**Pluggable optical transceiver for gigabit switches**

**Who needs it and why**
- Network operators link switches in separate buildings over single-mode fibre. They need an SFP transceiver that turns the switch's electrical port into a duplex optical one.
- Technicians swap it from the aisle with the switch running.

**Volume and supply**
- 500,000 a year.
- We align optics, solder, assemble and test in house. Outside suppliers offer machining, moulding, casting, forging, presswork, wire and spring forming, extrusion, printing, plating and circuit boards.

**Link**
- 1.25 Gb/s at 1310 nm, over up to 20 km.
- 3.3 V from the host, 1 W at most. 0 to 70 °C, with no air of its own.

**Must fit (mm)**
- Cage to INF-8074 and SFF-8432, 14.0 x 8.95 inside. Module section in the cage 13.4 x 8.5, ±0.1; front 13.7 wide.
- Stop against the cage mouth 47.5 from the module's rear end.
- Latch post 2.6 wide, standing 0.45 to 0.65 below the underside; holding face 45 ±0.2 from the rear.
- Card edge 9.2 x 1.0, its lower face 2.25 above the underside, ending 3.2 inside the rear.
- Room for the host's connector: open underneath over the last 10.4, 11.9 wide.
- Duplex LC plugs to IEC 61754-20, axes 6.25 ±0.05 apart.

**Handling**
- Stays in under a 90 N pull.
- Comes out by hand without tools, with 10 N or less at the finger to release it, while the cage pushes it out with 22 N.
- Cannot be released while fibres are plugged in.
- Ready for use, without fibres or dust protection: projects 12 mm at most from the cage mouth; front 14 mm high at most.
- 22 g at most.

**Environment**
- Closes the cage opening against radio noise.
- Optical ports stay clean until first use.

**Design reasoning**

**What the cage and the fibre leave me**

The standards fix the rear of this module almost completely. I measure x from the front face, y from the middle and z from the underside. The module is 56.4 mm long, so the cage mouth is at x = 8.9, the latch post's holding face at 11.4 and the card's end at 53.2. My freedom lies in the nose, the latch and the way the box is divided.

An LC plug's ferrule meets the fibre stub 9.9 behind its latch catch. A port 12.8 deep, placed wholly ahead of the cage, would break the 12 mm projection limit by itself. I therefore run the ports back into the cage: catches at x = 4, port ends at 12.8, stubs at 13.9. The latch must then work underneath the ports, whose floor is only 1.56 above the underside.

The mechanical cases are a 90 N pull on the post, and release against the spring and the friction of the 22 N kick-out.

**One casting and a thin lid**

Two cast half-shells are the obvious box. With 0.6 walls inside 13.4 they leave 12.2 across, and I want a board 12.7 wide. A box folded wholly from sheet has the room, but the ports, optical seats and pivots would need added pieces, and their positions would depend on bends.

I choose one zinc casting for nose, roof and seats, closed from below by a channel of 0.2 stainless. The lid leaves 13.0 inside and snaps over four barbs. Zinc suits hot-chamber casting at this volume and plates well. Aluminium would be lighter, but the estimated 19 g is already inside the limit. Copper and nickel plating follow tumbling.

The casting needs draft, 1° in the pockets and 0.5° in the ports, with a slide for the ports and one on each side. The walls beside the host's connector are 0.65 at the underside.

**A latch that pulls itself shut**

A slider under the nose could wedge the post up. Release takes about 76 N·mm at the post's pivot (worked below), or 16 N at the post, 4.8 behind the pivot. A 45° wedge passes that straight to the thumb, before its own friction, against a limit of 10 N. A flatter wedge helps, but still works with fibres in.

A wire bail gives leverage, a handle and the lock-out together. Its grip rests above the nose and must swing through the space in front of the ports, so plugs block it.

The post sits on a cast zinc rocker. The pivot height decides which way a pull turns it. With the pivot level with the underside, 90 N at the post's mid-height would turn it inward with 90 x 0.275 = 25 N·mm. The spring gives about 3.3 N x 7.4 = 24 N·mm, so only friction would keep the latch shut. I put the pivot 0.4 below the underside, 0.125 below mid-height, and the pull now presses the post outward.

The spring is 0.3 stainless wire, 1.8 outside, with 12 active coils, pressed from 8.3 to 6.4. At about 1.75 N/mm that is 3.3 N.

The rocker's arm is only 0.3 thick, so a rib 1.3 wide rises in the 1.56 between the ports. Under 90 N, direct pull and bending give about 27 + 73 = 100 MPa there. The two 1.2 pins are worse: 45 N x 0.6 mm / 0.17 mm³ gives about 160 MPa each.

For release, the bail's 0.8 wire ends in two short cranks with a throw of 1.3. Opened by 91°, they push the rocker's paddle down. The spring takes 5.6 x 7.4 = 41 N·mm, and kick-out friction, at a coefficient of 0.3, takes 6.6 x 4.8 = 32. With 3 for the pull itself, that is 76 N·mm, or 20 N at the crank. The grip is 10.4 from the bail's axis, so the finger supplies 20 x 1.3 / 10.4 = 2.5 N.

Two nibs on the nose hold the bail shut. Each leg must spring out 0.25 to pass, which I estimate at 3 to 5 N at the grip.

A cast zinc plate, 1.5 thick, closes the nose from below. It retains the wire and pins, and its rear face is the stop. It fits over pads on the body with 0.1 of play, so they back up its two M1.4 screws against the push of insertion.

**Light, noise and dust**

I buy the laser and detector units ready aligned. Each has a 2.9 barrel and a 4.1 flange. A cast zinc retainer, drawn up by one M1.4 screw, clamps the barrels into saddles in the body and stays 0.1 clear of the body itself, so the screw's force goes to the barrels. The flanges seat against metal behind them, which keeps plug forces off the soldered leads.

The board is four-layer FR4, 1.0 thick. Posts key it and one screw holds it. Its supply is to rise through a soft-start switch, because the host is live.

For shielding, a collar of 0.08 spring strip carries two fingers that wipe the cage roof. Side springs cut from the cover wipe its walls. Progressive dies suit both, with one thickness throughout each. A moulded EPDM plug grips the two optical sleeves until first use. A polyester label lies in a recess, and a blue TPE sleeve covers the grip and marks single mode.

**Building it upside down**

1. Solder the optical units to the board in a jig. Lay the body on its back and lower them in.
2. Screw down the retainer, then the board. Drop the latch spring through the retainer.
3. Lay in the bail, open, with its sleeve already on. Add the rocker and snap on the cover.
4. Screw on the nose plate over the cover's two front tongues. It traps everything that moves.
5. Turn the module over, snap on the collar and shut the bail. Program and test, then add label and plug.

**Check against the brief**

- **Volume, 500,000 a year:** every made piece has a tooled process. Capacity is to be confirmed with suppliers.
- **Section 13.4 x 8.5:** met at nominal size. The nose steps in from 13.7 to 13.4 at the mouth; left wide, it would break the section over the first 0.9 inside. The step widens the gap to the cage from 0.15 to 0.3 a side, which the radio test must cover. The body's barbs for the cover stand out 0.2, flush with it; at 0.25 they would reach 13.5 across and use the whole allowance. The side springs are about 14.2 across when free, and the collar's fingers stand about 0.86 above the roof; both yield in the cage.
- **Nose 13.7 and stop 47.5:** met with the bail shut. As its legs pass the nibs, they reach 14.2 across for a moment.
- **Post:** width 2.6 and face at 45 are met; pivot play shifts the face by 0.1. The height of 0.55 is met, in the middle of the range. That leaves 0.1 either way for the castings and for the bail's bent ends, on which the rocker rests, where a post of 0.65 would leave nothing above; it must still be gauged.
- **Card edge:** met at nominal size: 9.2 x 1.0, 2.25 above the underside, ending 3.2 inside the rear.
- **Connector room:** met at the underside, 12.1 wide and 10.5 clear behind the cover's flap. Draft narrows it to 11.9 at 5.7 up and slightly less above, so a connector gauge must confirm it. If it binds, the pocket must open by 0.1.
- **LC axes 6.25:** met in the drawing; gauge the castings.
- **1.25 Gb/s, 1310 nm, 20 km:** to be tested. I expect at least -6 dBm out and -21 dBm sensitivity, so 15 dB against 20 x 0.4 = 8 dB of fibre loss. The other 7 dB must cover connectors, ageing and the FP laser's dispersion, which I have yet to work out.
- **3.3 V, 1 W, 0 to 70 °C:** to be tested; I estimate 0.6 W in use.
- **90 N:** to be pull-tested. Die-cast zinc yields at about 210 MPa when cold, so the pins' 160 leaves little for their sharp roots and for 70 °C. Both must be worked out before tooling, with creep under the steady 22 N. If the cage bore only on the post's tip, 90 x 0.15 = 13.5 N·mm would work against the spring's 24; on a post of 0.65 it would be 90 x 0.25 = 22.5, which nearly matches the spring.
- **Release at 10 N, with 22 N kick-out:** to be tested. If the wire yields 0.15, the rocker tips 9.4° and the post clears the underside by only 0.24; a post of 0.65 would clear it by 0.14. This is the first thing to gauge.
- **No tools:** met; the bail both frees the module and pulls it.
- **No release with fibres in:** to be tested with plugs in place. The post clears the underside before the bail is fully open, and at 0.55 sooner than a longer one would, so the plugs must stop the grip early enough. With a stiff wire that means by about 33° of swing. The grip's path over the plugs has to be drawn, and the cranks changed if it meets them later.
- **Projection 12:** met at 10.0, over the nibs.
- **Front height 14:** met at 12.5. During release the paddle dips about 1 below the nose.
- **22 g:** met by estimate, 19 g.
- **Radio noise:** to be tested.
- **Clean ports:** the plug covers both sleeves but leaves the keyways above them open; fit to be tested. Its flare is 14.6 wide, so plugs in closely ganged cages may touch; it should shrink to the nose's 13.7.

Other thin places are the 0.5 of metal between each nose screw's hole and the port floor, and the 0.5 of plate under the rocker's pins.

design.py (build123d, millimetres) builds the pieces and their assembly, and ends with product, the parts list, where each made piece names the folder of its shop programs. Its other words: bodies: what moves as one, the first standing still; joins: how the copies of a body hold; joints: a tree, each at 0 in the pose drawn; after: joints that move first; holds_by: the pair that keeps a setting, or hand, or load; loose: taken away before the rest moves; flexible: thin and springy; stops: copies that meet at the end of a range; followers: pushed along until they touch; springs: their two ends; order: each copy with the way it comes from, and how far; show: about six seconds of the product at work; stands: false if it is held, hung or bolted down; mounted: what a wall, door or bench holds; part_of: the larger machine; in_place: wound, tied or threaded where it sits; limbs: a latch, tab or flap that bends as part of its piece; yearly: how many are made in a year; spec: the ratings, loads, sizes and flows of such a product; turn: leaves its place by turning; tools: tool points with their payload.

FILE: design.py
"""1.25 Gb/s single-mode SFP transceiver with a duplex LC port and a wire bail.

Datum of the housing pieces: x from the nose's front face to the rear, y from the middle, z from the underside.
"""
from math import cos, radians, sin, tan

from build123d import *


# Outline: SFP module to INF-8074 and SFF-8432
LENGTH, WIDE, HIGH = 56.4, 13.4, 8.5
OVERALL_H = 12.5  # from the nose plate to the top of the grip
STOP_X = LENGTH - 47.5  # meets the mouth of the cage
LATCH_X = LENGTH - 45  # holding face of the boss
BOSS_W, BOSS_L, BOSS_H, BOSS_TIP, BOSS_GAP = 2.6, 2.6, 0.55, 0.6, 0.2  # SFP latch post and the room round it
BAY_W = 12.1  # room for the host's SFP connector
TAIL_CHAMFER = 3.9
EDGE_R = 0.3
DRAFT, CORE_R = 1, 0.6  # draft and corner radius of die-cast pockets
PLAY = 0.1  # on each side of pivots and seats

# Nose: duplex LC receptacle to IEC 61754-20
NOSE_L, NOSE_W, NOSE_H, CREST_L = 9.8, 13.7, 9.1, 6.1
PLATE_T, PLATE_W = 1.5, 13.4
PORT, PORT_R, PORT_PITCH, AXIS_Z, PORT_DRAFT = 4.69, 0.3, 6.25, 3.9, 0.5
PORT_Y = (PORT_PITCH / 2, -PORT_PITCH / 2)  # transmit, receive
CATCH_X = 4.0
PORT_END = CATCH_X + 8.8
STUB_X = CATCH_X + 9.9
KEY_W, EAR_W, LIP_GAP = 3.4, 4.6, 2.8
RAIL_Z, LIP_Z = 7.1, 8.1
KEY_END_Z, LIP_RAMP = 7, 0.4  # keyway's rear end, lead-in under the catches
WINDOW_END, WINDOW_Y = 7.7, (0.8, 5.6)
SCALLOP_R = 2.4
ARROW_X, ARROW_R, ARROW_DEEP = 8.7, 0.6, 0.15

# Cover
SHEET = 0.2
SEAT_W = WIDE - 2 * SHEET
SEAM = 0.1
SEAT_Z, LEAD_IN = SHEET + 0.05, (0.25, 0.7)  # lets the cover pass its barbs; the chamfer that spreads its walls
COVER_END, COVER_TOP, COVER_CORNER = 45.3, 7.7, 1
BARB_X, BARB_Z = (25, 40.4), 6.05
BARB_L, BARB_H, BARB_OUT, BARB_PLAY = 1.7, 1, SHEET, 0.15
CATCH_PLAY = 0.1  # on a barb's holding face, so that its window clears it after plating
BOW_ROOT, BOW_CREST, BOW_TIP, BOW_CUT, BOW_Z, BOW_W = 21.1, 17.3, 16.2, 15.9, 2.9, 2
BOW_OUT, BOW_TIP_OUT, BOW_R = 0.45, 0.1, 3
BOW_SLOT, BOW_ROOM = 0.25, 0.15  # the slot round each bow, and the pocket whose floor stops its tip
TONGUE_X, TONGUE_Y = 8.2, (3, 5)  # tucked in between body and nose plate
TAB_X, TAB_W, TAB_SLOT, TAB_Z, TAB_ANGLE, TAB_R = 41, 1.6, 0.4, (0.9, 3.4), 45, 0.4
FLAP_X, FLAP_W, FLAP_H, FLAP_R = 45.8, 10, 1.9, 0.3  # closes the shield under the card

# Grounding collar
FOIL, FOIL_R = 0.08, 0.4  # spring strip
COLLAR_END, COLLAR_LOW = 19.6, 5.1
COLLAR_BARB_X, COLLAR_BARB_Z, COLLAR_BARB_OUT = 14.7, 6.6, 0.17
FINGER_Y, FINGER_W, FINGER_SLOT, FINGER_R = 2.4, 2, 0.3, 0.8
FINGER_ROOT, FINGER_CREST, FINGER_TIP, FINGER_CUT = 17.4, 14.3, 12.5, 11.9
FINGER_RISE, FINGER_TIP_RISE = 0.9, 0.3
FINGER_ROOM = 0.7  # pocket into which the cage presses each finger

# Label
LABEL_X, LABEL_L, LABEL_W, LABEL_T, LABEL_R = 37.7, 34.4, 11.6, 0.1, 0.8
RECESS_X, RECESS_W, RECESS_DEEP, RECESS_R = (20.3, 55.4), 12.1, 0.2, 0.3

# Inside of the body
CEILING, ROOM_W, CRADLE_W = 7.6, 11.7, 11.2
FLANGE_X, FLANGE_D, CRADLE_END = (15.75, 17.15), 4.1, 18.2
BULKHEAD_X, BULKHEAD_GAP, TRACK_GAP = (44.6, 45.4), 10.4, 0.3
POST_X, POST_L = 37.5, 2.4  # keys the board
CAN_NOTCH, CAN_NOTCH_Z = (21.8, 24), 5.7  # clears the laser's header
BARREL_D, CLAMP_GAP = 2.9, 0.1  # the retainer bears on the two barrels and stays clear of the body
SADDLE_EASE = 0.05  # a saddle's radius over its barrel's, so that the barrel bottoms in it after plating
WEB_Z = (2.9, 5.1)  # the metal between the flanges is left out over this height

# Board: SFP card edge, 20 contacts; its ground is kept apart from the housing, as SFP modules have it
CARD_W, CARD_T, CARD_Z, CARD_END, CARD_BEVEL = 9.2, 1, 2.25, LENGTH - 3.2, 0.3
BOARD_X, BOARD_W, BOARD_R, KEY_Y = (25.4, 44.4), 12.7, 0.5, 5.55

# Optical units, bought: (diameter, x of its rear end) from the LC sleeve back to the header
SLEEVE_X, FERRULE_D = STUB_X - 4, 1.25
RECEPTACLE = [(BARREL_D, FLANGE_X[0]), (FLANGE_D, FLANGE_X[1]), (BARREL_D, 18.6)]
LASER_CAN = [(3.9, 19.7), (4.9, 22.4), (5.6, 23.6)]
DETECTOR_CAN = [(5.1, 22.2), (4.6, 23)]
LEAD_D, LEAD_OFFSET, LEAD_LAP = 0.45, 0.7, 1.8

# Bail
WIRE, WIRE_R, WIRE_CHAMFER = 0.8, 1.2, 0.1
BAIL_X, BAIL_Y = 2.5, (NOSE_W - WIRE) / 2
GRIP_D, GRIP_BORE, GRIP_L = 1.7, WIRE - 0.1, 8.5
KNEE_Z, GRIP_X, GRIP_Z = 8.9, 4.8, OVERALL_H - PLATE_T - GRIP_D / 2
LEVER_Y, LEVER_ANGLE, LEVER_DROOP = (2.1, 0.55), 40, 15  # the wire's bent ends: short beside their journals, so that they yield little
LEVER_ROOM = LEVER_Y[0] + 0.5  # lets the ends slide out as the legs pass the nibs
THROW = (LEVER_Y[0] - LEVER_Y[1]) * tan(radians(LEVER_ANGLE))
BAIL_NOTCH_X, BAIL_NOTCH_Y, BAIL_NOTCH_Z = 2.9, 5.4, 0.5
NIB_L, NIB_Y, NIB_Z, NIB_CATCH = 1.1, (5.6, 6), (5.4, 6.6), 0.25  # each leg springs aside over a nib, behind which it shuts

# Latch rocker and spring; the pivot lies below the middle of the post, so that a pull keeps the post out
PIVOT_X, PIVOT_Z, PIN_D, PIN_Y = 6.6, -0.4, 1.2, 3.3
ROCKER_W, SLOT_W = 4.4, 4.6
PADDLE_X, PADDLE_LOW = (0.9, 3.8), -1.4
PADDLE_TOP = -(THROW - WIRE_CHAMFER * sin(radians(LEVER_ANGLE))) * sin(radians(LEVER_DROOP)) - WIRE / 2
HUB_TOP, ARM_X, ARM_T, ROCKER_ROOM = 0.7, (8.3, 9.6), 0.3, 1  # hub and arm stay under the floor of the ports
RIB_W, RIB_H, RIB_SLOT, RIB_ROOM = 1.3, 2.3, 1.6, 3.1  # the arm's rib rises within the wall between the ports
SPRING_X, TAIL_TOP, TAIL_END = 14, 0.9, 14.9
SPRING_D, SPRING_WIRE, SPRING_L, SPRING_FREE, SPRING_BORE = 1.8, 0.3, 6.4, 8.3, 2.1

# Thread-forming precision screws to JCIS 10-70, in blind cored holes
SCREW_D, SCREW_PITCH, SCREW_PILOT, SCREW_CLEAR, SCREW_HEAD, SCREW_HEAD_H = 1.4, 0.3, 1.25, 1.6, 2, 0.5
PAD_X, PAD_W, PAD_H = (4, 8), 12, 0.8
NOSE_SCREW_AT, NOSE_SCREW_L = [(5.3, 4.7), (5.3, -4.7)], 2
CLAMP_SCREW_X, CLAMP_SCREW_Z, CLAMP_SCREW_L = 16.6, 2.2, 5
BOARD_SCREW_X, BOARD_SCREW_L = 43.4, 3.5

# Dust plug: (x, half width) at shoulder, waist and flare
PLUG_SHOULDER, PLUG_WAIST, PLUG_FLARE = (-2.6, 6.7), (-6.3, 4.7), (-10.1, 7.3)
PLUG_END, PLUG_H, PLUG_NECK, PLUG_NECK_W = -11.2, 6.2, -1.2, 10.8
PRONG, PRONG_L, PRONG_BORE, PRONG_BORE_L = 4.5, 12, 2.5, 5  # grips the LC sleeves

SIDES = (1, -1)
FLOOR_Z = AXIS_Z - PORT / 2
BOARD_TOP = CARD_Z + CARD_T


def span(u0, u1, v0, v1, radius=0, mode=Mode.ADD):
    """A rectangle between two pairs of edges, in the open sketch."""
    with Locations(((u0 + u1) / 2, (v0 + v1) / 2)):
        size = abs(u1 - u0), abs(v1 - v0)
        return RectangleRounded(*size, radius, mode=mode) if radius else Rectangle(*size, mode=mode)


def strip(points, thickness, radius):
    """The section of a bent strip, from the corners of its middle line and its inside radius."""
    with BuildSketch() as section:
        with BuildLine():
            FilletPolyline(points, radius=radius + thickness / 2)
        trace(line_width=thickness)
    return section.sketch


def barb_window(x, z):
    """Edges (front, rear, lower, upper) of the window that snaps over a barb."""
    along, up = BARB_L / 2 + BARB_PLAY, BARB_H / 2 + BARB_PLAY
    return x - along, x + along, z - up, z + up


def optics_room(way):
    """Saddles and flange slot, above the barrels (1) in the body and below them (-1) in the retainer; the flanges seat on the slot's rear face."""
    with BuildPart() as room:
        with BuildSketch(Plane.YZ.offset(PORT_END - 0.1)):
            with Locations([(y, AXIS_Z - way * SADDLE_EASE) for y in PORT_Y]):
                Circle(BARREL_D / 2 + SADDLE_EASE)
        extrude(amount=CRADLE_END + 0.5 - PORT_END)
        with BuildSketch(Plane.YZ.offset(FLANGE_X[1])):
            with Locations([(y, AXIS_Z) for y in PORT_Y]):
                Circle(FLANGE_D / 2 + PLAY)
            span(-CRADLE_W / 2 + PLAY, CRADLE_W / 2 - PLAY, *WEB_Z)
        extrude(amount=FLANGE_X[0] - FLANGE_X[1] - PLAY)
    return room.part


def port_cores():
    """The two LC ports with the keyways of their latches, drafted toward the mouth."""
    ease = PORT_END * tan(radians(PORT_DRAFT)) * 0.8
    with BuildPart() as cores:
        with BuildSketch(Plane.YZ):
            for y in PORT_Y:
                span(y - PORT / 2 - ease, y + PORT / 2 + ease, FLOOR_Z - ease, FLOOR_Z + PORT + ease, PORT_R)
        extrude(amount=PORT_END, taper=PORT_DRAFT)
        with BuildSketch(Plane.YZ):
            for y in PORT_Y:
                span(y - KEY_W / 2 - ease, y + KEY_W / 2 + ease, AXIS_Z, CEILING + ease, PORT_R)
        extrude(amount=PORT_END, taper=PORT_DRAFT)
        with BuildSketch(Plane.XZ):  # the keyways fall toward the latches' roots
            Polygon((WINDOW_END, CEILING + 0.1), (PORT_END, KEY_END_Z), (PORT_END, HIGH), (WINDOW_END, HIGH), align=None)
        extrude(amount=WIDE / 2, both=True, mode=Mode.SUBTRACT)
    return cores.part

def make_body():
    with BuildPart() as body:
        # Seat of cover and collar
        with BuildSketch(Plane.YZ.offset(NOSE_L)) as seat:
            Polygon((0, SEAT_Z), (SEAT_W / 2 - LEAD_IN[0], SEAT_Z), (SEAT_W / 2, SEAT_Z + LEAD_IN[1]), (SEAT_W / 2, HIGH - FOIL), (0, HIGH - FOIL), align=None)
            mirror(about=Plane.YZ)
            fillet([v for v in seat.vertices().group_by(Axis.Y)[-1] if abs(v.X) > 1], FOIL_R + 0.2)
        extrude(amount=BULKHEAD_X[1] - NOSE_L)

        # Roof and rear cheeks, flush with the cover
        with BuildPart() as roof:
            with BuildSketch(Plane.XZ) as side:
                Polygon((COLLAR_END + SEAM, COVER_TOP + SEAM), (COVER_END + SEAM, COVER_TOP + SEAM), (COVER_END + SEAM, 0),
                        (LENGTH - TAIL_CHAMFER, 0), (LENGTH, TAIL_CHAMFER), (LENGTH, HIGH), (COLLAR_END + SEAM, HIGH), align=None)
                fillet(side.vertices().sort_by_distance((COVER_END, COVER_TOP))[0], COVER_CORNER + SEAM)
            extrude(amount=WIDE / 2, both=True)
            fillet(roof.edges().group_by(Axis.Z)[-1].sort_by(Axis.X)[1:], EDGE_R)
            with BuildSketch(Plane.XY):
                for x in BARB_X:
                    for s in SIDES:
                        span(x - BARB_L / 2 - SEAM, x + BARB_L / 2 + SEAM, s * SEAT_W / 2, s * WIDE)
            extrude(amount=HIGH, mode=Mode.SUBTRACT)

        # Recess for the label
        with BuildSketch(Plane.XY.offset(HIGH)):
            span(*RECESS_X, -RECESS_W / 2, RECESS_W / 2, RECESS_R)
        extrude(amount=-RECESS_DEEP, mode=Mode.SUBTRACT)

        # Room under the grounding fingers and behind the side bows
        with BuildSketch(Plane.XY.offset(HIGH - FOIL)):
            for s in SIDES:
                span(FINGER_CUT + 0.2, FINGER_ROOT, s * FINGER_Y - FINGER_W / 2 - FINGER_SLOT, s * FINGER_Y + FINGER_W / 2 + FINGER_SLOT, 0.3)
        extrude(amount=-FINGER_ROOM, taper=5, mode=Mode.SUBTRACT)
        for s in SIDES:
            with BuildSketch(Plane.XZ.offset(s * SEAT_W / 2)):
                span(BOW_CUT, CRADLE_END, BOW_Z - BOW_W / 2 - BOW_SLOT, BOW_Z + BOW_W / 2 + BOW_SLOT, 0.3)
            extrude(amount=-s * BOW_ROOM, mode=Mode.SUBTRACT)

        # Side walls: a notch for the laser, ledges and a post for the board
        with BuildSketch(Plane.XZ):
            Polygon((CAN_NOTCH[0] - 0.2, 0), (CAN_NOTCH[0], CAN_NOTCH_Z), (CAN_NOTCH[1], CAN_NOTCH_Z), (CAN_NOTCH[1] + 0.1, BOARD_TOP),
                    (POST_X - POST_L / 2, BOARD_TOP), (POST_X - POST_L / 2 + 0.1, 0), align=None)
            Polygon((POST_X + POST_L / 2 - 0.1, 0), (POST_X + POST_L / 2, BOARD_TOP), (BULKHEAD_X[0] - 0.1, BOARD_TOP), (BULKHEAD_X[0], 0), align=None)
        extrude(amount=WIDE / 2, both=True, mode=Mode.SUBTRACT)

        # Barbs: the cover comes from below, the collar from above
        for x, z, out, way in [(x, BARB_Z, BARB_OUT, 1) for x in BARB_X] + [(COLLAR_BARB_X, COLLAR_BARB_Z, COLLAR_BARB_OUT, -1)]:
            catch = z + way * (BARB_H / 2 + BARB_PLAY - CATCH_PLAY)
            with BuildSketch(Plane.YZ.offset(x)):
                Polygon((SEAT_W / 2, catch), (SEAT_W / 2 + out, catch), (SEAT_W / 2 + out, catch - way * BARB_H / 3), (SEAT_W / 2, catch - way * BARB_H), align=None)
                mirror(about=Plane.YZ)
            extrude(amount=BARB_L / 2, both=True)

        # Nose, with the pads that carry rocker and screws
        with BuildSketch(Plane.XZ) as nose:
            Polygon((0, 0), (NOSE_L, 0), (NOSE_L, HIGH), (CREST_L + 0.1, HIGH), (CREST_L, NOSE_H), (0, NOSE_H), align=None)
            fillet(nose.vertices().sort_by_distance((CREST_L, NOSE_H))[0], EDGE_R)
            with Locations((0, NOSE_H)):
                Circle(SCALLOP_R, mode=Mode.SUBTRACT)
        extrude(amount=NOSE_W / 2, both=True)
        fillet([e for e in body.edges().filter_by(Axis.X) if abs(e.center().Y) > WIDE / 2 and e.center().Z > CEILING], 0.15)
        with BuildSketch(Plane.XY):
            for s in SIDES:  # steps in to the module's width at the mouth of the cage
                span(STOP_X, NOSE_L + 1, s * WIDE / 2, s * NOSE_W)
        extrude(amount=NOSE_H, mode=Mode.SUBTRACT)
        with BuildSketch(Plane.XY):
            span(*PAD_X, -PAD_W / 2, PAD_W / 2, 0.5)
        extrude(amount=-PAD_H, taper=DRAFT)

        # Nibs for the bail's legs, and recesses for the cover's tongues
        with BuildSketch(Plane.XY.offset(NIB_Z[0])):
            tip = BAIL_Y - WIRE / 2 + NIB_CATCH
            Polygon((0, NIB_Y[0]), (0, NIB_Y[1]), (NIB_CATCH - WIRE, NIB_Y[1]), (-WIRE, tip), (0.2 - NIB_L, tip), (-NIB_L, tip - 0.2), (-NIB_L, NIB_Y[0]), align=None)
            mirror(about=Plane.XZ)
        extrude(amount=NIB_Z[1] - NIB_Z[0])
        with BuildSketch(Plane.XY):
            for s in SIDES:
                span(TONGUE_X - PLAY, NOSE_L, s * (TONGUE_Y[0] - PLAY), s * (TONGUE_Y[1] + PLAY))
        extrude(amount=SHEET, mode=Mode.SUBTRACT)

        # LC ports, ear channels, catches and windows
        add(port_cores(), mode=Mode.SUBTRACT)
        with BuildPart(mode=Mode.SUBTRACT):
            with BuildSketch(Plane.YZ):
                for y in PORT_Y:
                    span(y - EAR_W / 2, y + EAR_W / 2, RAIL_Z, NOSE_H + 1)
            extrude(amount=CATCH_X + 0.5, taper=PORT_DRAFT)
            for y in (-PORT_PITCH, 0, PORT_PITCH):
                with BuildSketch(Plane.XZ.offset(y)):
                    Polygon((2, LIP_Z + LIP_RAMP), (CATCH_X - 0.4, LIP_Z), (CATCH_X + 1, LIP_Z), (CATCH_X + 1, NOSE_H + 1), (2, NOSE_H + 1), align=None)
                extrude(amount=(PORT_PITCH - LIP_GAP) / 2, both=True, mode=Mode.SUBTRACT)
        with BuildSketch(Plane.XY.offset(NOSE_H)):
            for s in SIDES:
                span(CATCH_X, WINDOW_END, s * WINDOW_Y[0], s * WINDOW_Y[1], 0.15)
        extrude(amount=RAIL_Z - NOSE_H, taper=DRAFT, mode=Mode.SUBTRACT)
        with BuildSketch(Plane.XY.offset(HIGH)):
            for y, way in zip(PORT_Y, (180, 0)):  # light out, light in
                with Locations((ARROW_X, y)):
                    RegularPolygon(ARROW_R, 3, rotation=way)
        extrude(amount=-ARROW_DEEP, mode=Mode.SUBTRACT)

        # Pockets from below: cradle, board room, card window, connector bay
        for x0, x1, wide, top in [(NOSE_L, CRADLE_END + 1, CRADLE_W, AXIS_Z), (CRADLE_END, BULKHEAD_X[0] - 0.1, ROOM_W, CEILING),
                                  (BULKHEAD_X[0] - 1, BULKHEAD_X[1] + 1, BULKHEAD_GAP, BOARD_TOP + TRACK_GAP), (BULKHEAD_X[1], LENGTH + 1, BAY_W, CEILING)]:
            with BuildPart(mode=Mode.SUBTRACT) as pocket:
                with BuildSketch(Plane.XY):
                    span(x0, x1, -wide / 2, wide / 2, CORE_R)
                extrude(amount=top, taper=DRAFT)
                if top > AXIS_Z:
                    fillet(pocket.edges().group_by(Axis.Z)[-1], 0.4)

        # Boss for the board's screw, and ribs that centre the board by its notches
        with BuildSketch(Plane.XY.offset(BOARD_TOP)):
            with Locations((BOARD_SCREW_X, 0)):
                Circle(SCREW_D)
        extrude(amount=CEILING + 0.1 - BOARD_TOP, taper=-DRAFT)
        with BuildSketch(Plane.YZ.offset(POST_X)):
            wall = (ROOM_W + SEAT_W) / 4
            Polygon((wall, CARD_Z - 1), (wall, CEILING + 0.1), (KEY_Y - 0.05, CEILING + 0.1), (KEY_Y + 0.05, CARD_Z), align=None)
            mirror(about=Plane.YZ)
        extrude(amount=POST_L / 2 - BOARD_R, both=True)

        # Upper saddles of the optical units, and the spring's seat
        add(optics_room(1), mode=Mode.SUBTRACT)
        with BuildSketch(Plane.XY.offset(AXIS_Z)):
            with Locations((SPRING_X, 0)):
                Circle(SPRING_BORE / 2)
        extrude(amount=TAIL_TOP + SPRING_L - AXIS_Z, taper=DRAFT, mode=Mode.SUBTRACT)

        # Rocker slot, pin seats, bail groove and the notches for its legs; the spring holds the pins down and the wire up
        for wide, top, front in [(SLOT_W, ROCKER_ROOM, PIVOT_X - 1.2), (RIB_SLOT, RIB_ROOM, ARM_X[0])]:
            with BuildSketch(Plane.XZ):
                Polygon((PAD_X[0] - 0.2, -1), (PAD_X[0] - 0.2, 0), (front, top), (NOSE_L + 1, top), (NOSE_L + 1, -1), align=None)
            extrude(amount=wide / 2, both=True, mode=Mode.SUBTRACT)
        with BuildSketch(Plane.XZ):
            SlotArc(Edge.make_line((PIVOT_X, PIVOT_Z + PLAY), (PIVOT_X, -1)), PIN_D + 2 * PLAY)
        extrude(amount=PIN_Y + PLAY, both=True, mode=Mode.SUBTRACT)
        with BuildSketch(Plane.XZ):
            with Locations((BAIL_X, -PLAY)):
                Circle(WIRE / 2 + PLAY)
        extrude(amount=NOSE_W / 2, both=True, mode=Mode.SUBTRACT)
        with BuildSketch(Plane.XZ):
            span(BAIL_X - THROW - WIRE / 2 - PLAY, BAIL_X + WIRE, -1, WIRE * 0.75, 0.4)
        extrude(amount=LEVER_ROOM, both=True, mode=Mode.SUBTRACT)
        for s in SIDES:
            with BuildSketch(Plane.XZ.offset(s * BAIL_NOTCH_Y)):
                span(0, BAIL_NOTCH_X, 0, BAIL_NOTCH_Z)
            extrude(amount=s * 2, mode=Mode.SUBTRACT)
            with BuildSketch(Plane.XZ.offset(s * (BAIL_Y - WIRE / 2 - 2 * PLAY))):
                Polygon((0, 0), (WIRE_R, 0), (0, WIRE_R), align=None)
            extrude(amount=s * 2, mode=Mode.SUBTRACT)

        # Cored holes, each of the pilot's size at its screw's tip, and 0.5 deeper
        holes = [(x, y, -PAD_H, NOSE_SCREW_L - PLATE_T) for x, y in NOSE_SCREW_AT]
        holes += [(CLAMP_SCREW_X, 0, WEB_Z[1], CLAMP_SCREW_Z + CLAMP_SCREW_L), (BOARD_SCREW_X, 0, BOARD_TOP, CARD_Z + BOARD_SCREW_L)]
        for x, y, mouth, tip in holes:
            with BuildSketch(Plane((x, y, mouth))):
                Circle(SCREW_PILOT / 2 + (tip - mouth) * tan(radians(DRAFT)))
            extrude(amount=tip + 0.5 - mouth, taper=DRAFT, mode=Mode.SUBTRACT)
        with BuildSketch(Plane((CLAMP_SCREW_X, 0, WEB_Z[1]))):
            Circle(SCREW_CLEAR / 2)
        extrude(amount=AXIS_Z - WEB_Z[1], mode=Mode.SUBTRACT)
    return body.part

def tab_line():
    """Middle line (y, z) of the tab that bears on the board."""
    y, turn = (WIDE - SHEET) / 2, radians(TAB_ANGLE)
    knee, tip = TAB_Z[0] + 0.3, CARD_Z - SHEET / 2 * sin(turn)
    return [(y, TAB_Z[0]), (y, knee), (y - (tip - knee) * tan(turn), tip)]


def bow_line():
    """Middle line (x, y) of a side bow, from its root to its free tip."""
    y = (WIDE - SHEET) / 2
    return [(BOW_ROOT + 0.3, y), (BOW_ROOT, y), (BOW_CREST, y + BOW_OUT), (BOW_TIP, y + BOW_TIP_OUT)]


def latch_notch():
    """Corners (x, y) of one side of the notch through which the rocker's arm and post come."""
    return [(NOSE_L + SEAM, BOSS_W / 2 + BOSS_GAP), (LATCH_X + BOSS_GAP, BOSS_W / 2 + BOSS_GAP), (LATCH_X + BOSS_L + BOSS_GAP, RIB_W / 2 + BOSS_GAP)]


def make_cover():
    y, z = (WIDE - SHEET) / 2, SHEET / 2
    with BuildPart() as cover:
        with BuildSketch(Plane.YZ.offset(NOSE_L + SEAM)):
            add(strip([(-y, COVER_TOP), (-y, z), (y, z), (y, COVER_TOP)], SHEET, SHEET))
        extrude(amount=COVER_END - NOSE_L - SEAM)
        fillet(cover.edges().filter_by(Axis.Y).group_by(Axis.Z)[-1].group_by(Axis.X)[-1], COVER_CORNER)

        # Step for the collar, windows for the barbs, openings of bows and tabs
        with BuildSketch(Plane.XZ):
            span(0, COLLAR_END + SEAM, COLLAR_LOW - SEAM, HIGH + 1, 0.2)
            for x in BARB_X:
                span(*barb_window(x, BARB_Z), 0.1)
            span(BOW_CUT, bow_line()[0][0], BOW_Z - BOW_W / 2 - BOW_SLOT, BOW_Z + BOW_W / 2 + BOW_SLOT, 0.1)
            span(TAB_X - TAB_W / 2 - TAB_SLOT, TAB_X + TAB_W / 2 + TAB_SLOT, *TAB_Z, 0.1)
        extrude(amount=WIDE, both=True, mode=Mode.SUBTRACT)

        # Notch for the latch, and front tongues
        with BuildSketch(Plane.XY):
            Polygon(*latch_notch(), *[(x, -y) for x, y in latch_notch()[::-1]], align=None)
        extrude(amount=SHEET, mode=Mode.SUBTRACT)
        with BuildSketch(Plane.XY):
            for s in SIDES:
                span(TONGUE_X, NOSE_L + SEAM, s * TONGUE_Y[0], s * TONGUE_Y[1])
        extrude(amount=SHEET)

        # Side bows: springs that wipe the cage's walls, fast at the rear only
        with BuildSketch(Plane.XY.offset(BOW_Z)):
            add(strip(bow_line(), SHEET, BOW_R))
            mirror(about=Plane.XZ)
        extrude(amount=BOW_W / 2, both=True)

        # Board tabs and rear flap
        with BuildSketch(Plane.YZ.offset(TAB_X)):
            add(strip(tab_line(), SHEET, TAB_R))
            mirror(about=Plane.YZ)
        extrude(amount=TAB_W / 2, both=True)
        with BuildSketch(Plane.XZ):
            add(strip([(COVER_END, z), (FLAP_X, z), (FLAP_X, FLAP_H)], SHEET, FLAP_R))
        extrude(amount=FLAP_W / 2, both=True)
    return cover.part


def finger_line():
    """Middle line (x, z) of a grounding finger, from its root to its tip."""
    z = HIGH - FOIL / 2
    return [(FINGER_ROOT + 0.4, z), (FINGER_ROOT, z), (FINGER_CREST, z + FINGER_RISE), (FINGER_TIP, z + FINGER_TIP_RISE)]


def make_collar():
    y, z = (SEAT_W + FOIL) / 2, HIGH - FOIL / 2
    with BuildPart() as collar:
        with BuildSketch(Plane.YZ.offset(NOSE_L + SEAM)):
            add(strip([(-y, COLLAR_LOW), (-y, z), (y, z), (y, COLLAR_LOW)], FOIL, FOIL_R))
        extrude(amount=COLLAR_END - NOSE_L - SEAM)
        fillet(collar.edges().filter_by(Axis.Y).group_by(Axis.Z)[0], 0.2)
        with BuildSketch(Plane.XZ):
            span(*barb_window(COLLAR_BARB_X, COLLAR_BARB_Z), 0.1)
        extrude(amount=WIDE, both=True, mode=Mode.SUBTRACT)
        for s in SIDES:
            with BuildSketch(Plane.XY.offset(HIGH)):
                span(FINGER_CUT, finger_line()[0][0], s * FINGER_Y - FINGER_W / 2 - FINGER_SLOT, s * FINGER_Y + FINGER_W / 2 + FINGER_SLOT, 0.1)
            extrude(amount=-FOIL, mode=Mode.SUBTRACT)
            with BuildSketch(Plane.XZ.offset(-s * FINGER_Y)):
                add(strip(finger_line(), FOIL, FINGER_R))
            extrude(amount=FINGER_W / 2, both=True)
    return collar.part


def make_label():
    with BuildPart() as label:
        with BuildSketch():
            RectangleRounded(LABEL_L, LABEL_W, LABEL_R)
        extrude(amount=LABEL_T)
    return label.part


def bail_line():
    """Corners of the wire, from one bent end over the grip to the other."""
    droop = radians(LEVER_DROOP)
    half = [(BAIL_X - THROW * cos(droop), LEVER_Y[1], -THROW * sin(droop)), (BAIL_X, LEVER_Y[0], 0), (BAIL_X, BAIL_Y, 0),
            (-WIRE / 2, BAIL_Y, 0), (-WIRE / 2, BAIL_Y, KNEE_Z), (GRIP_X, BAIL_Y, GRIP_Z)]
    return half + [(x, -y, z) for x, y, z in half[::-1]]


def make_bail():
    with BuildPart() as bail:
        with BuildLine() as path:
            FilletPolyline(bail_line(), radius=WIRE_R)
        with BuildSketch(Plane(path.line @ 0, z_dir=path.line % 0)):
            Circle(WIRE / 2)
        sweep(path=path.line)
        chamfer([e for f in bail.faces().filter_by(GeomType.PLANE) for e in f.edges()], WIRE_CHAMFER)
    return bail.part


def make_grip_sleeve():
    with BuildPart() as sleeve:
        with BuildSketch(Plane.XZ):
            Circle(GRIP_D / 2)
            Circle(GRIP_BORE / 2, mode=Mode.SUBTRACT)
        extrude(amount=GRIP_L / 2, both=True)
    return sleeve.part


def make_latch_rocker():
    with BuildPart() as rocker:
        # Paddle, hub and arm, which ends in the SFP latch post: square holding face, ramp toward the rear
        end = LATCH_X + BOSS_L
        with BuildSketch(Plane.XZ) as side:
            Polygon((PADDLE_X[0], PADDLE_LOW), (PIVOT_X - 0.4, PADDLE_LOW), (ARM_X[0], 0), (LATCH_X, 0), (LATCH_X, -BOSS_H), (LATCH_X + 0.6, -BOSS_H), (end, 0), (end, ARM_T),
                    (ARM_X[1], ARM_T), (PIVOT_X + 0.4, HUB_TOP), (PIVOT_X - 0.7, HUB_TOP), (PADDLE_X[1], PADDLE_TOP), (PADDLE_X[0], PADDLE_TOP), align=None)
            fillet(side.vertices().filter_by_position(Axis.X, PADDLE_X[1], ARM_X[1]), 0.8)
        extrude(amount=ROCKER_W / 2, both=True)
        with BuildSketch(Plane.XY) as plan:
            Polygon((PADDLE_X[0], 0), (end, 0), (end, BOSS_TIP / 2), (LATCH_X, BOSS_W / 2), (ARM_X[1], BOSS_W / 2), (ARM_X[0], ROCKER_W / 2), (PADDLE_X[0], ROCKER_W / 2), align=None)
            mirror(about=Plane.XZ)
            fillet([v for v in plan.vertices() if abs(v.Y) > 0.1 and v.X < LATCH_X - 1], 0.5)
        extrude(amount=2, both=True, mode=Mode.INTERSECT)

        # Rib, and the tail on which the spring stands
        with BuildSketch(Plane.XZ) as rib:
            Polygon((PIVOT_X - 0.7, 0), (end, 0), (end, ARM_T), (TAIL_END, ARM_T), (TAIL_END, TAIL_TOP), (PORT_END, TAIL_TOP),
                    (LATCH_X + 0.4, RIB_H), (ARM_X[0] + 0.5, RIB_H), (PIVOT_X - 0.3, HUB_TOP), align=None)
            fillet(rib.vertices().group_by(Axis.Y)[-1], 0.8)
        extrude(amount=RIB_W / 2, both=True)

        # Pivot pins
        with BuildSketch(Plane.XZ):
            with Locations((PIVOT_X, PIVOT_Z)):
                Circle(PIN_D / 2)
        extrude(amount=PIN_Y, both=True)
    return rocker.part


def make_latch_spring():
    with BuildPart() as spring:
        with BuildSketch():
            Circle(SPRING_D / 2)
            Circle(SPRING_D / 2 - SPRING_WIRE, mode=Mode.SUBTRACT)
        extrude(amount=SPRING_L)
    return spring.part


def plate_blank():
    """The nose plate's outline, slotted for the paddle and notched for the bail's legs."""
    with BuildPart() as blank:
        with BuildSketch(Plane.XY) as plan:
            span(0, STOP_X, -PLATE_W / 2, PLATE_W / 2)
            span(-1, PIVOT_X + 0.8, -SLOT_W / 2, SLOT_W / 2, mode=Mode.SUBTRACT)
            for s in SIDES:
                span(-1, BAIL_NOTCH_X, s * BAIL_NOTCH_Y, s * NOSE_W, mode=Mode.SUBTRACT)
            fillet([v for v in plan.vertices() if v.X != BAIL_NOTCH_X], 0.4)
        extrude(amount=-PLATE_T, taper=DRAFT)
    return blank.part


def make_nose_plate():
    with BuildPart() as plate:
        add(plate_blank())
        with BuildSketch(Plane.XY):
            span(PAD_X[0] - PLAY, PAD_X[1] + PLAY, -PAD_W / 2 - PLAY, PAD_W / 2 + PLAY, 0.5)
            span(PIVOT_X, NOSE_L, -SLOT_W / 2, SLOT_W / 2)
        extrude(amount=-PAD_H, taper=DRAFT, mode=Mode.SUBTRACT)
        for x, z, wide, reach in [(BAIL_X, -PLAY, WIRE + 2 * PLAY, PLATE_W / 2), (BAIL_X, 0, 2 * WIRE + PLAY, LEVER_ROOM),
                                  (PIVOT_X, 0, PIN_D - 2 * PIVOT_Z, PIN_Y + PLAY)]:  # journals, bent ends, rocker pins
            with BuildSketch(Plane.XZ):
                SlotArc(Edge.make_line((x, z), (x, 1)), wide)
            extrude(amount=reach, both=True, mode=Mode.SUBTRACT)
        with Locations([Location((x, y, -PLATE_T), (180, 0, 0)) for x, y in NOSE_SCREW_AT]):
            CounterSinkHole(SCREW_CLEAR / 2, SCREW_D / 2 + SCREW_HEAD_H, counter_sink_angle=90)
    return plate.part

def cross_screw(length, countersunk=False):
    """A countersunk screw's head lies below z = 0, a pan head above it."""
    r, rim = SCREW_D / 2, SCREW_HEAD / 2
    top = 0 if countersunk else SCREW_HEAD_H
    head = [(r, -SCREW_HEAD_H), (rim, rim - r - SCREW_HEAD_H), (rim, 0)] if countersunk else [(r, 0), (rim, 0), (rim, top - 0.15), (rim - 0.15, top)]
    with BuildPart() as screw:
        with BuildSketch(Plane.XZ):
            Polygon((0, top), (0, -length), (r - 0.15, -length), (r, 0.15 - length), *head, align=None)
        revolve(axis=Axis.Z)
        for turn in (0, 90):
            with BuildSketch(Plane.XZ.rotated((0, 0, turn))):
                Polygon((-r, top), (-0.2, top - 0.6), (0.2, top - 0.6), (r, top), align=None)
            extrude(amount=0.15, both=True, mode=Mode.SUBTRACT)
    return screw.part


def make_nose_screw():
    return cross_screw(NOSE_SCREW_L, countersunk=True)


def make_retainer_screw():
    return cross_screw(CLAMP_SCREW_L)


def make_board_screw():
    return cross_screw(BOARD_SCREW_L)


def make_optics_retainer():
    half, end, low, top = CRADLE_W / 2 - 0.15, CRADLE_END + 0.2, SEAT_Z + 0.05, AXIS_Z - CLAMP_GAP
    with BuildPart() as retainer:
        # Floor of the ports, and the block with the lower saddles
        with BuildSketch(Plane.XY.offset(FLOOR_Z)):
            span(NOSE_L + PLAY, end, -half, half, CORE_R)
        extrude(amount=low - FLOOR_Z, taper=DRAFT)
        with BuildSketch(Plane.XY.offset(FLOOR_Z)):
            span(PORT_END, end, -half, half, CORE_R)
        extrude(amount=top - FLOOR_Z, taper=DRAFT)
        add(optics_room(-1), mode=Mode.SUBTRACT)

        # Room for the rocker's arm, its tail and the spring, and for the post as it retracts
        with BuildSketch(Plane.XY.offset(FLOOR_Z)) as room:
            span(NOSE_L - 1, PORT_END, -BOSS_W / 2 - BOSS_GAP, BOSS_W / 2 + BOSS_GAP, 0.4)
            span(NOSE_L, TAIL_END + 0.15, -RIB_SLOT / 2, RIB_SLOT / 2, 0.3)
            with Locations((SPRING_X, 0)):
                Circle(SPRING_BORE / 2)
        for z in (0, AXIS_Z):
            extrude(room.sketch, amount=z - FLOOR_Z, mode=Mode.SUBTRACT)
        with BuildSketch(Plane.XY):
            Polygon(*latch_notch(), *[(x, -y) for x, y in latch_notch()[::-1]], align=None)
        extrude(amount=FLOOR_Z, dir=(0, 0, 1), mode=Mode.SUBTRACT)
        with Locations(Location((CLAMP_SCREW_X, 0, low), (180, 0, 0))):
            CounterBoreHole(SCREW_CLEAR / 2, SCREW_HEAD / 2 + PLAY, CLAMP_SCREW_Z - low)
    return retainer.part


def optical_unit(can):
    """An LC receptacle on its can, about its own axis, with four leads formed to straddle the board."""
    with BuildPart() as unit:
        with BuildSketch(Plane.XY):
            start = SLEEVE_X
            for d, end in RECEPTACLE + can:
                span(start, end, 0, d / 2)
                start = end
            Polygon((SLEEVE_X, 0), (STUB_X, 0), (STUB_X, FERRULE_D / 2), (SLEEVE_X + 0.3, FERRULE_D / 2), (SLEEVE_X, FERRULE_D / 2 + 0.3), align=None, mode=Mode.SUBTRACT)
        revolve(axis=Axis.X)
        for z, lap in [(LEAD_OFFSET, BOARD_TOP + LEAD_D / 2 - AXIS_Z), (-LEAD_OFFSET, CARD_Z - LEAD_D / 2 - AXIS_Z)]:
            for y in (LEAD_OFFSET, -LEAD_OFFSET):
                with BuildLine() as lead:
                    FilletPolyline((start, y, z), (start + 0.4, y, z), (BOARD_X[0] - 0.3, y, lap), (BOARD_X[0] + LEAD_LAP, y, lap), radius=0.5)
                with BuildSketch(Plane((start, y, z), z_dir=(1, 0, 0))):
                    Circle(LEAD_D / 2)
                sweep(path=lead.line)
    return unit.part


def make_laser_unit():
    return optical_unit(LASER_CAN)


def make_detector_unit():
    return optical_unit(DETECTOR_CAN)


def board_outline():
    with BuildSketch() as outline:
        span(*BOARD_X, -BOARD_W / 2, BOARD_W / 2)
        span(BOARD_X[0], CARD_END, -CARD_W / 2, CARD_W / 2)
        fillet(outline.vertices().filter_by_position(Axis.X, BOARD_X[0], BOARD_X[1]), BOARD_R)
        for s in SIDES:
            span(POST_X - POST_L / 2 - PLAY, POST_X + POST_L / 2 + PLAY, s * KEY_Y, s * BOARD_W, BOARD_R, Mode.SUBTRACT)
        chamfer(outline.vertices().group_by(Axis.X)[-1], CARD_BEVEL)
    return outline.sketch


def make_board():
    with BuildPart() as board:
        extrude(board_outline(), amount=CARD_T)
        with BuildSketch(Plane.XZ):
            for z, way in ((0, 1), (CARD_T, -1)):
                Polygon((CARD_END - CARD_BEVEL, z), (CARD_END, z), (CARD_END, z + way * CARD_BEVEL), align=None)
        extrude(amount=CARD_W, both=True, mode=Mode.SUBTRACT)
        with Locations((BOARD_SCREW_X, 0, CARD_T)):
            Hole(SCREW_CLEAR / 2)
    return board.part


def make_dust_plug():
    with BuildPart() as plug:
        with BuildSketch(Plane.XY.offset(AXIS_Z)):
            with BuildLine():
                Polyline((PLUG_NECK, 0), (PLUG_NECK, PLUG_SHOULDER[1]), PLUG_SHOULDER)
                ThreePointArc(PLUG_SHOULDER, PLUG_WAIST, PLUG_FLARE)
                Polyline(PLUG_FLARE, (PLUG_END, PLUG_FLARE[1]), (PLUG_END, 0))
                mirror(about=Plane.XZ)
            make_face()
        extrude(amount=PLUG_H / 2, both=True)
        fillet(plug.edges(), 0.4)
        with BuildSketch(Plane.YZ):
            with Locations((0, AXIS_Z)):
                RectangleRounded(PLUG_NECK_W, PLUG_H - 0.8, 0.4)
        extrude(amount=PLUG_NECK)
        with BuildSketch(Plane.YZ):
            with Locations([(y, AXIS_Z) for y in PORT_Y]):
                RectangleRounded(PRONG, PRONG, 0.5)
        extrude(amount=PRONG_L)
        chamfer(plug.edges().group_by(Axis.X)[-1], 0.25)
        with Locations([Location((PRONG_L, y, AXIS_Z), (0, 90, 0)) for y in PORT_Y]):
            CounterSinkHole(PRONG_BORE / 2, PRONG_BORE / 2 + 0.35, PRONG_BORE_L, 60)
    return plug.part


def at(x=0, y=0, z=0):
    """From the housing's datum to the product's frame, in which the nose plate lies on the floor."""
    return (x, y, z + PLATE_T)


if __name__ == "__main__":
    screw = make_nose_screw()
    assembly = Compound(children=[
        Location(at()) * make_body(),  # Body-1
        Location(at()) * make_cover(),  # Cover-1
        Location(at()) * make_collar(),  # Grounding collar-1
        Location(at(LABEL_X, 0, HIGH - RECESS_DEEP)) * make_label(),  # Label-1
        Location(at()) * make_bail(),  # Bail-1
        Location(at(GRIP_X, 0, GRIP_Z)) * make_grip_sleeve(),  # Grip sleeve-1
        Location(at()) * make_latch_rocker(),  # Latch rocker-1
        Location(at(SPRING_X, 0, TAIL_TOP)) * make_latch_spring(),  # Latch spring-1
        Location(at()) * make_nose_plate(),  # Nose plate-1
        *[Location(at(x, y, -PLATE_T), (180, 0, 0)) * screw for x, y in NOSE_SCREW_AT],  # Nose screw
        Location(at()) * make_optics_retainer(),  # Optics retainer-1
        Location(at(CLAMP_SCREW_X, 0, CLAMP_SCREW_Z), (180, 0, 0)) * make_retainer_screw(),  # Retainer screw-1
        Location(at(0, PORT_Y[0], AXIS_Z)) * make_laser_unit(),  # Laser unit-1
        Location(at(0, PORT_Y[1], AXIS_Z)) * make_detector_unit(),  # Detector unit-1
        Location(at(0, 0, CARD_Z)) * make_board(),  # Board-1
        Location(at(BOARD_SCREW_X, 0, CARD_Z), (180, 0, 0)) * make_board_screw(),  # Board screw-1
        Location(at()) * make_dust_plug(),  # Dust plug-1
    ])

BAIL_SWING = 91  # just past dead centre, where its legs meet the nose plate
LATCH_SWING = 12  # just short of where its arm and rib meet the body; the bail takes it through 10 against the spring
PLUG_PULL = 24
FINGER_SWING = 10  # pressed down by the roof of the lowest cage
BOW_SWING = 2  # pressed in by the walls of the narrowest cage
UP, DOWN, FRONT, ACROSS = [0, 0, 1], [0, 0, -1], [-1, 0, 0], [0, -1, 0]


def bought_screw(head, length, start=0):
    return {"bought": f"thread-forming {head} cross-head screw M1.4 x {length}, head 2, stainless", "material": "stainless steel 304", "finish": "stainless steel", "grams": round(0.012 * length, 2),
            "threads": [{"male": True, "d": SCREW_D, "pitch": -SCREW_PITCH, "from": [0, 0, -start], "to": [0, 0, -length]}]}


product = {
    "name": "1.25G single-mode SFP transceiver",
    "yearly": 500000,
    "part_of": "network switch",
    "stands": False,  # the host's cage holds it
    "mounted": ["Body-1"],
    "pieces": {
        "Body": {"folder": "body", "material": "zinc", "finish": "nickel"},
        "Cover": {"folder": "cover", "material": "stainless steel 304", "finish": "stainless steel"},  # half-hard strip, whose walls spring over the barbs
        "Grounding collar": {"folder": "collar", "material": "stainless spring steel 301", "finish": "stainless steel", "flexible": True},
        "Label": {"folder": "label", "material": "PET", "finish": "#bcc8cc plastic"},
        "Bail": {"folder": "bail", "material": "stainless spring steel 301", "finish": "stainless steel"},
        "Grip sleeve": {"folder": "grip_sleeve", "material": "TPE", "finish": "#0a48c8 plastic"},
        "Latch rocker": {"folder": "latch_rocker", "material": "zinc", "finish": "nickel"},
        "Latch spring": {"folder": "latch_spring", "material": "stainless spring steel 301", "finish": "stainless steel"},
        "Nose plate": {"folder": "nose_plate", "material": "zinc", "finish": "nickel"},
        "Optics retainer": {"folder": "optics_retainer", "material": "zinc", "finish": "nickel"},
        "Board": {"folder": "board", "material": "FR4", "finish": "green plastic"},
        "Dust plug": {"folder": "dust_plug", "material": "rubber EPDM", "finish": "black rubber"},
        "Nose screw": bought_screw("countersunk", NOSE_SCREW_L, SCREW_HEAD_H),
        "Retainer screw": bought_screw("pan", CLAMP_SCREW_L),
        "Board screw": bought_screw("pan", BOARD_SCREW_L),
        # The optical units also have ceramic sleeves, isolating rings and plated iron cans
        "Laser unit": {"bought": "LC TOSA with isolated receptacle, 1310 nm FP laser with monitor diode and fibre stub, TO-56, 1.25 Gb/s, 0.06 W", "material": "stainless steel 303", "finish": "stainless steel", "grams": 0.9},
        "Detector unit": {"bought": "LC ROSA with isolated receptacle, InGaAs PIN with amplifier, TO-46, 1.25 Gb/s, 3.3 V 0.1 W", "material": "stainless steel 303", "finish": "stainless steel", "grams": 0.7},
    },
    "bodies": {"housing": ["Body-1"], "bail": ["Bail-1", "Grip sleeve-1"], "rocker": ["Latch rocker-1"], "plug": ["Dust plug-1"]},
    "joins": [["Cover-1", "Body-1", "snap"], ["Grounding collar-1", "Body-1", "snap"], ["Label-1", "Body-1", "glue"], ["Grip sleeve-1", "Bail-1", "press"],
              ["Laser unit-1", "Board-1", "solder"], ["Detector unit-1", "Board-1", "solder"]],

    "joints": [
        {"name": "plug", "type": "slide", "on": "housing", "moves": "plug", "at": at(0, 0, AXIS_Z), "axis": FRONT, "range": [0, PLUG_PULL], "loose": True},  # sticks on the LC sleeves
        {"name": "bail", "type": "hinge", "on": "housing", "moves": "bail", "at": at(BAIL_X), "axis": ACROSS, "range": [0, BAIL_SWING],
         "after": {"plug": PLUG_PULL}, "holds_by": ["Body-1", "Bail-1"]},  # its legs snap behind the nibs
        {"name": "latch", "type": "hinge", "on": "housing", "moves": "rocker", "at": at(PIVOT_X, 0, PIVOT_Z), "axis": ACROSS, "range": [0, LATCH_SWING]},
    ],
    "stops": [{"joint": "bail", "at": 0, "between": ["Bail-1", "Body-1"]}, {"joint": "bail", "at": BAIL_SWING, "between": ["Bail-1", "Nose plate-1"]}],
    "limbs": [{"name": name, "of": "Grounding collar-1", "at": [FINGER_ROOT, y, HIGH - FOIL / 2], "axis": ACROSS, "range": [0, FINGER_SWING],
               "box": [[FINGER_CUT + 0.2, y - FINGER_W / 2 - 0.1, HIGH - 0.2], [FINGER_ROOT, y + FINGER_W / 2 + 0.1, HIGH + FINGER_RISE + 0.2]]}
              for name, y in (("left finger", FINGER_Y), ("right finger", -FINGER_Y))] +
             [{"name": name, "of": "Cover-1", "at": [BOW_ROOT, s * (WIDE - SHEET) / 2, BOW_Z], "axis": [0, 0, s], "range": [0, BOW_SWING],
               "box": [[(BOW_CUT + BOW_TIP) / 2, s * WIDE / 2 - 0.5, BOW_Z - (BOW_W + BOW_SLOT) / 2], [BOW_ROOT, s * WIDE / 2 + 0.5, BOW_Z + (BOW_W + BOW_SLOT) / 2]]}
              for name, s in (("left bow", 1), ("right bow", -1))],
    "followers": [{"joint": "latch", "between": ["Latch rocker-1", "Bail-1"], "toward": -1}],
    "springs": [{"copy": "Latch spring-1", "from": ["rocker", at(SPRING_X, 0, TAIL_TOP)], "to": ["housing", at(SPRING_X, 0, TAIL_TOP + SPRING_L)]}],
    "order": [
        {"group": "optics", "steps": [{"put": ["Board-1"]}, {"put": ["Laser unit-1", "Detector unit-1"], "from": FRONT, "travel": 5}]},
        {"group": "handle", "steps": [{"put": ["Bail-1"]}, {"put": ["Grip sleeve-1"], "in_place": "threaded"}]},  # slid onto the straight wire, before that is bent
        {"put": ["Body-1"]},
        {"put": ["@optics"], "from": DOWN, "travel": 10},
        {"put": ["Optics retainer-1"], "from": DOWN, "travel": 8},
        {"put": ["Retainer screw-1"], "from": DOWN, "travel": 8},
        {"put": ["Board screw-1"], "from": DOWN, "travel": 8},
        {"put": ["Latch spring-1"], "from": DOWN, "travel": 8},
        {"put": ["@handle"], "turn": {"at": at(BAIL_X), "axis": ACROSS, "angle": 90}, "from": DOWN, "travel": 8},
        {"put": ["Latch rocker-1"], "from": DOWN, "travel": 6},
        {"put": ["Cover-1"], "from": DOWN, "travel": 12},
        {"put": ["Nose plate-1"], "from": DOWN, "travel": 5},
        {"put": ["Nose screw-1", "Nose screw-2"], "from": DOWN, "travel": 5},
        {"put": ["Grounding collar-1"], "from": UP, "travel": 8},
        {"put": ["Label-1"], "from": UP, "travel": 4},
        {"put": ["Dust plug-1"], "from": FRONT, "travel": 15},
    ],
    "show": [{"move": {"plug": PLUG_PULL}, "seconds": 1.3}, {"move": {"bail": BAIL_SWING}, "seconds": 1.8},
             {"move": {"bail": 0}, "seconds": 1.6}, {"move": {"plug": 0}, "seconds": 1.3}],
    "spec": {
        "mates": [["Body-1", "SFP module"], ["Body-1", "LC adapter"]],
        "swap": {"pull": FRONT, "grip": "Grip sleeve-1", "release": "bail", "tools": False},
        "volts": 3.3, "watts": 1, "grams": 19, "size": [None, None, OVERALL_H],
        "work": [{"drive": "bail", "by": "finger", "out": "latch", "travel": 9, "newtons": 50}],
        "loads": [{"on": "Latch rocker-1", "newtons": 90, "way": [1, 0, 0], "at": at(LATCH_X, 0, -BOSS_H / 2)}],
    },
}
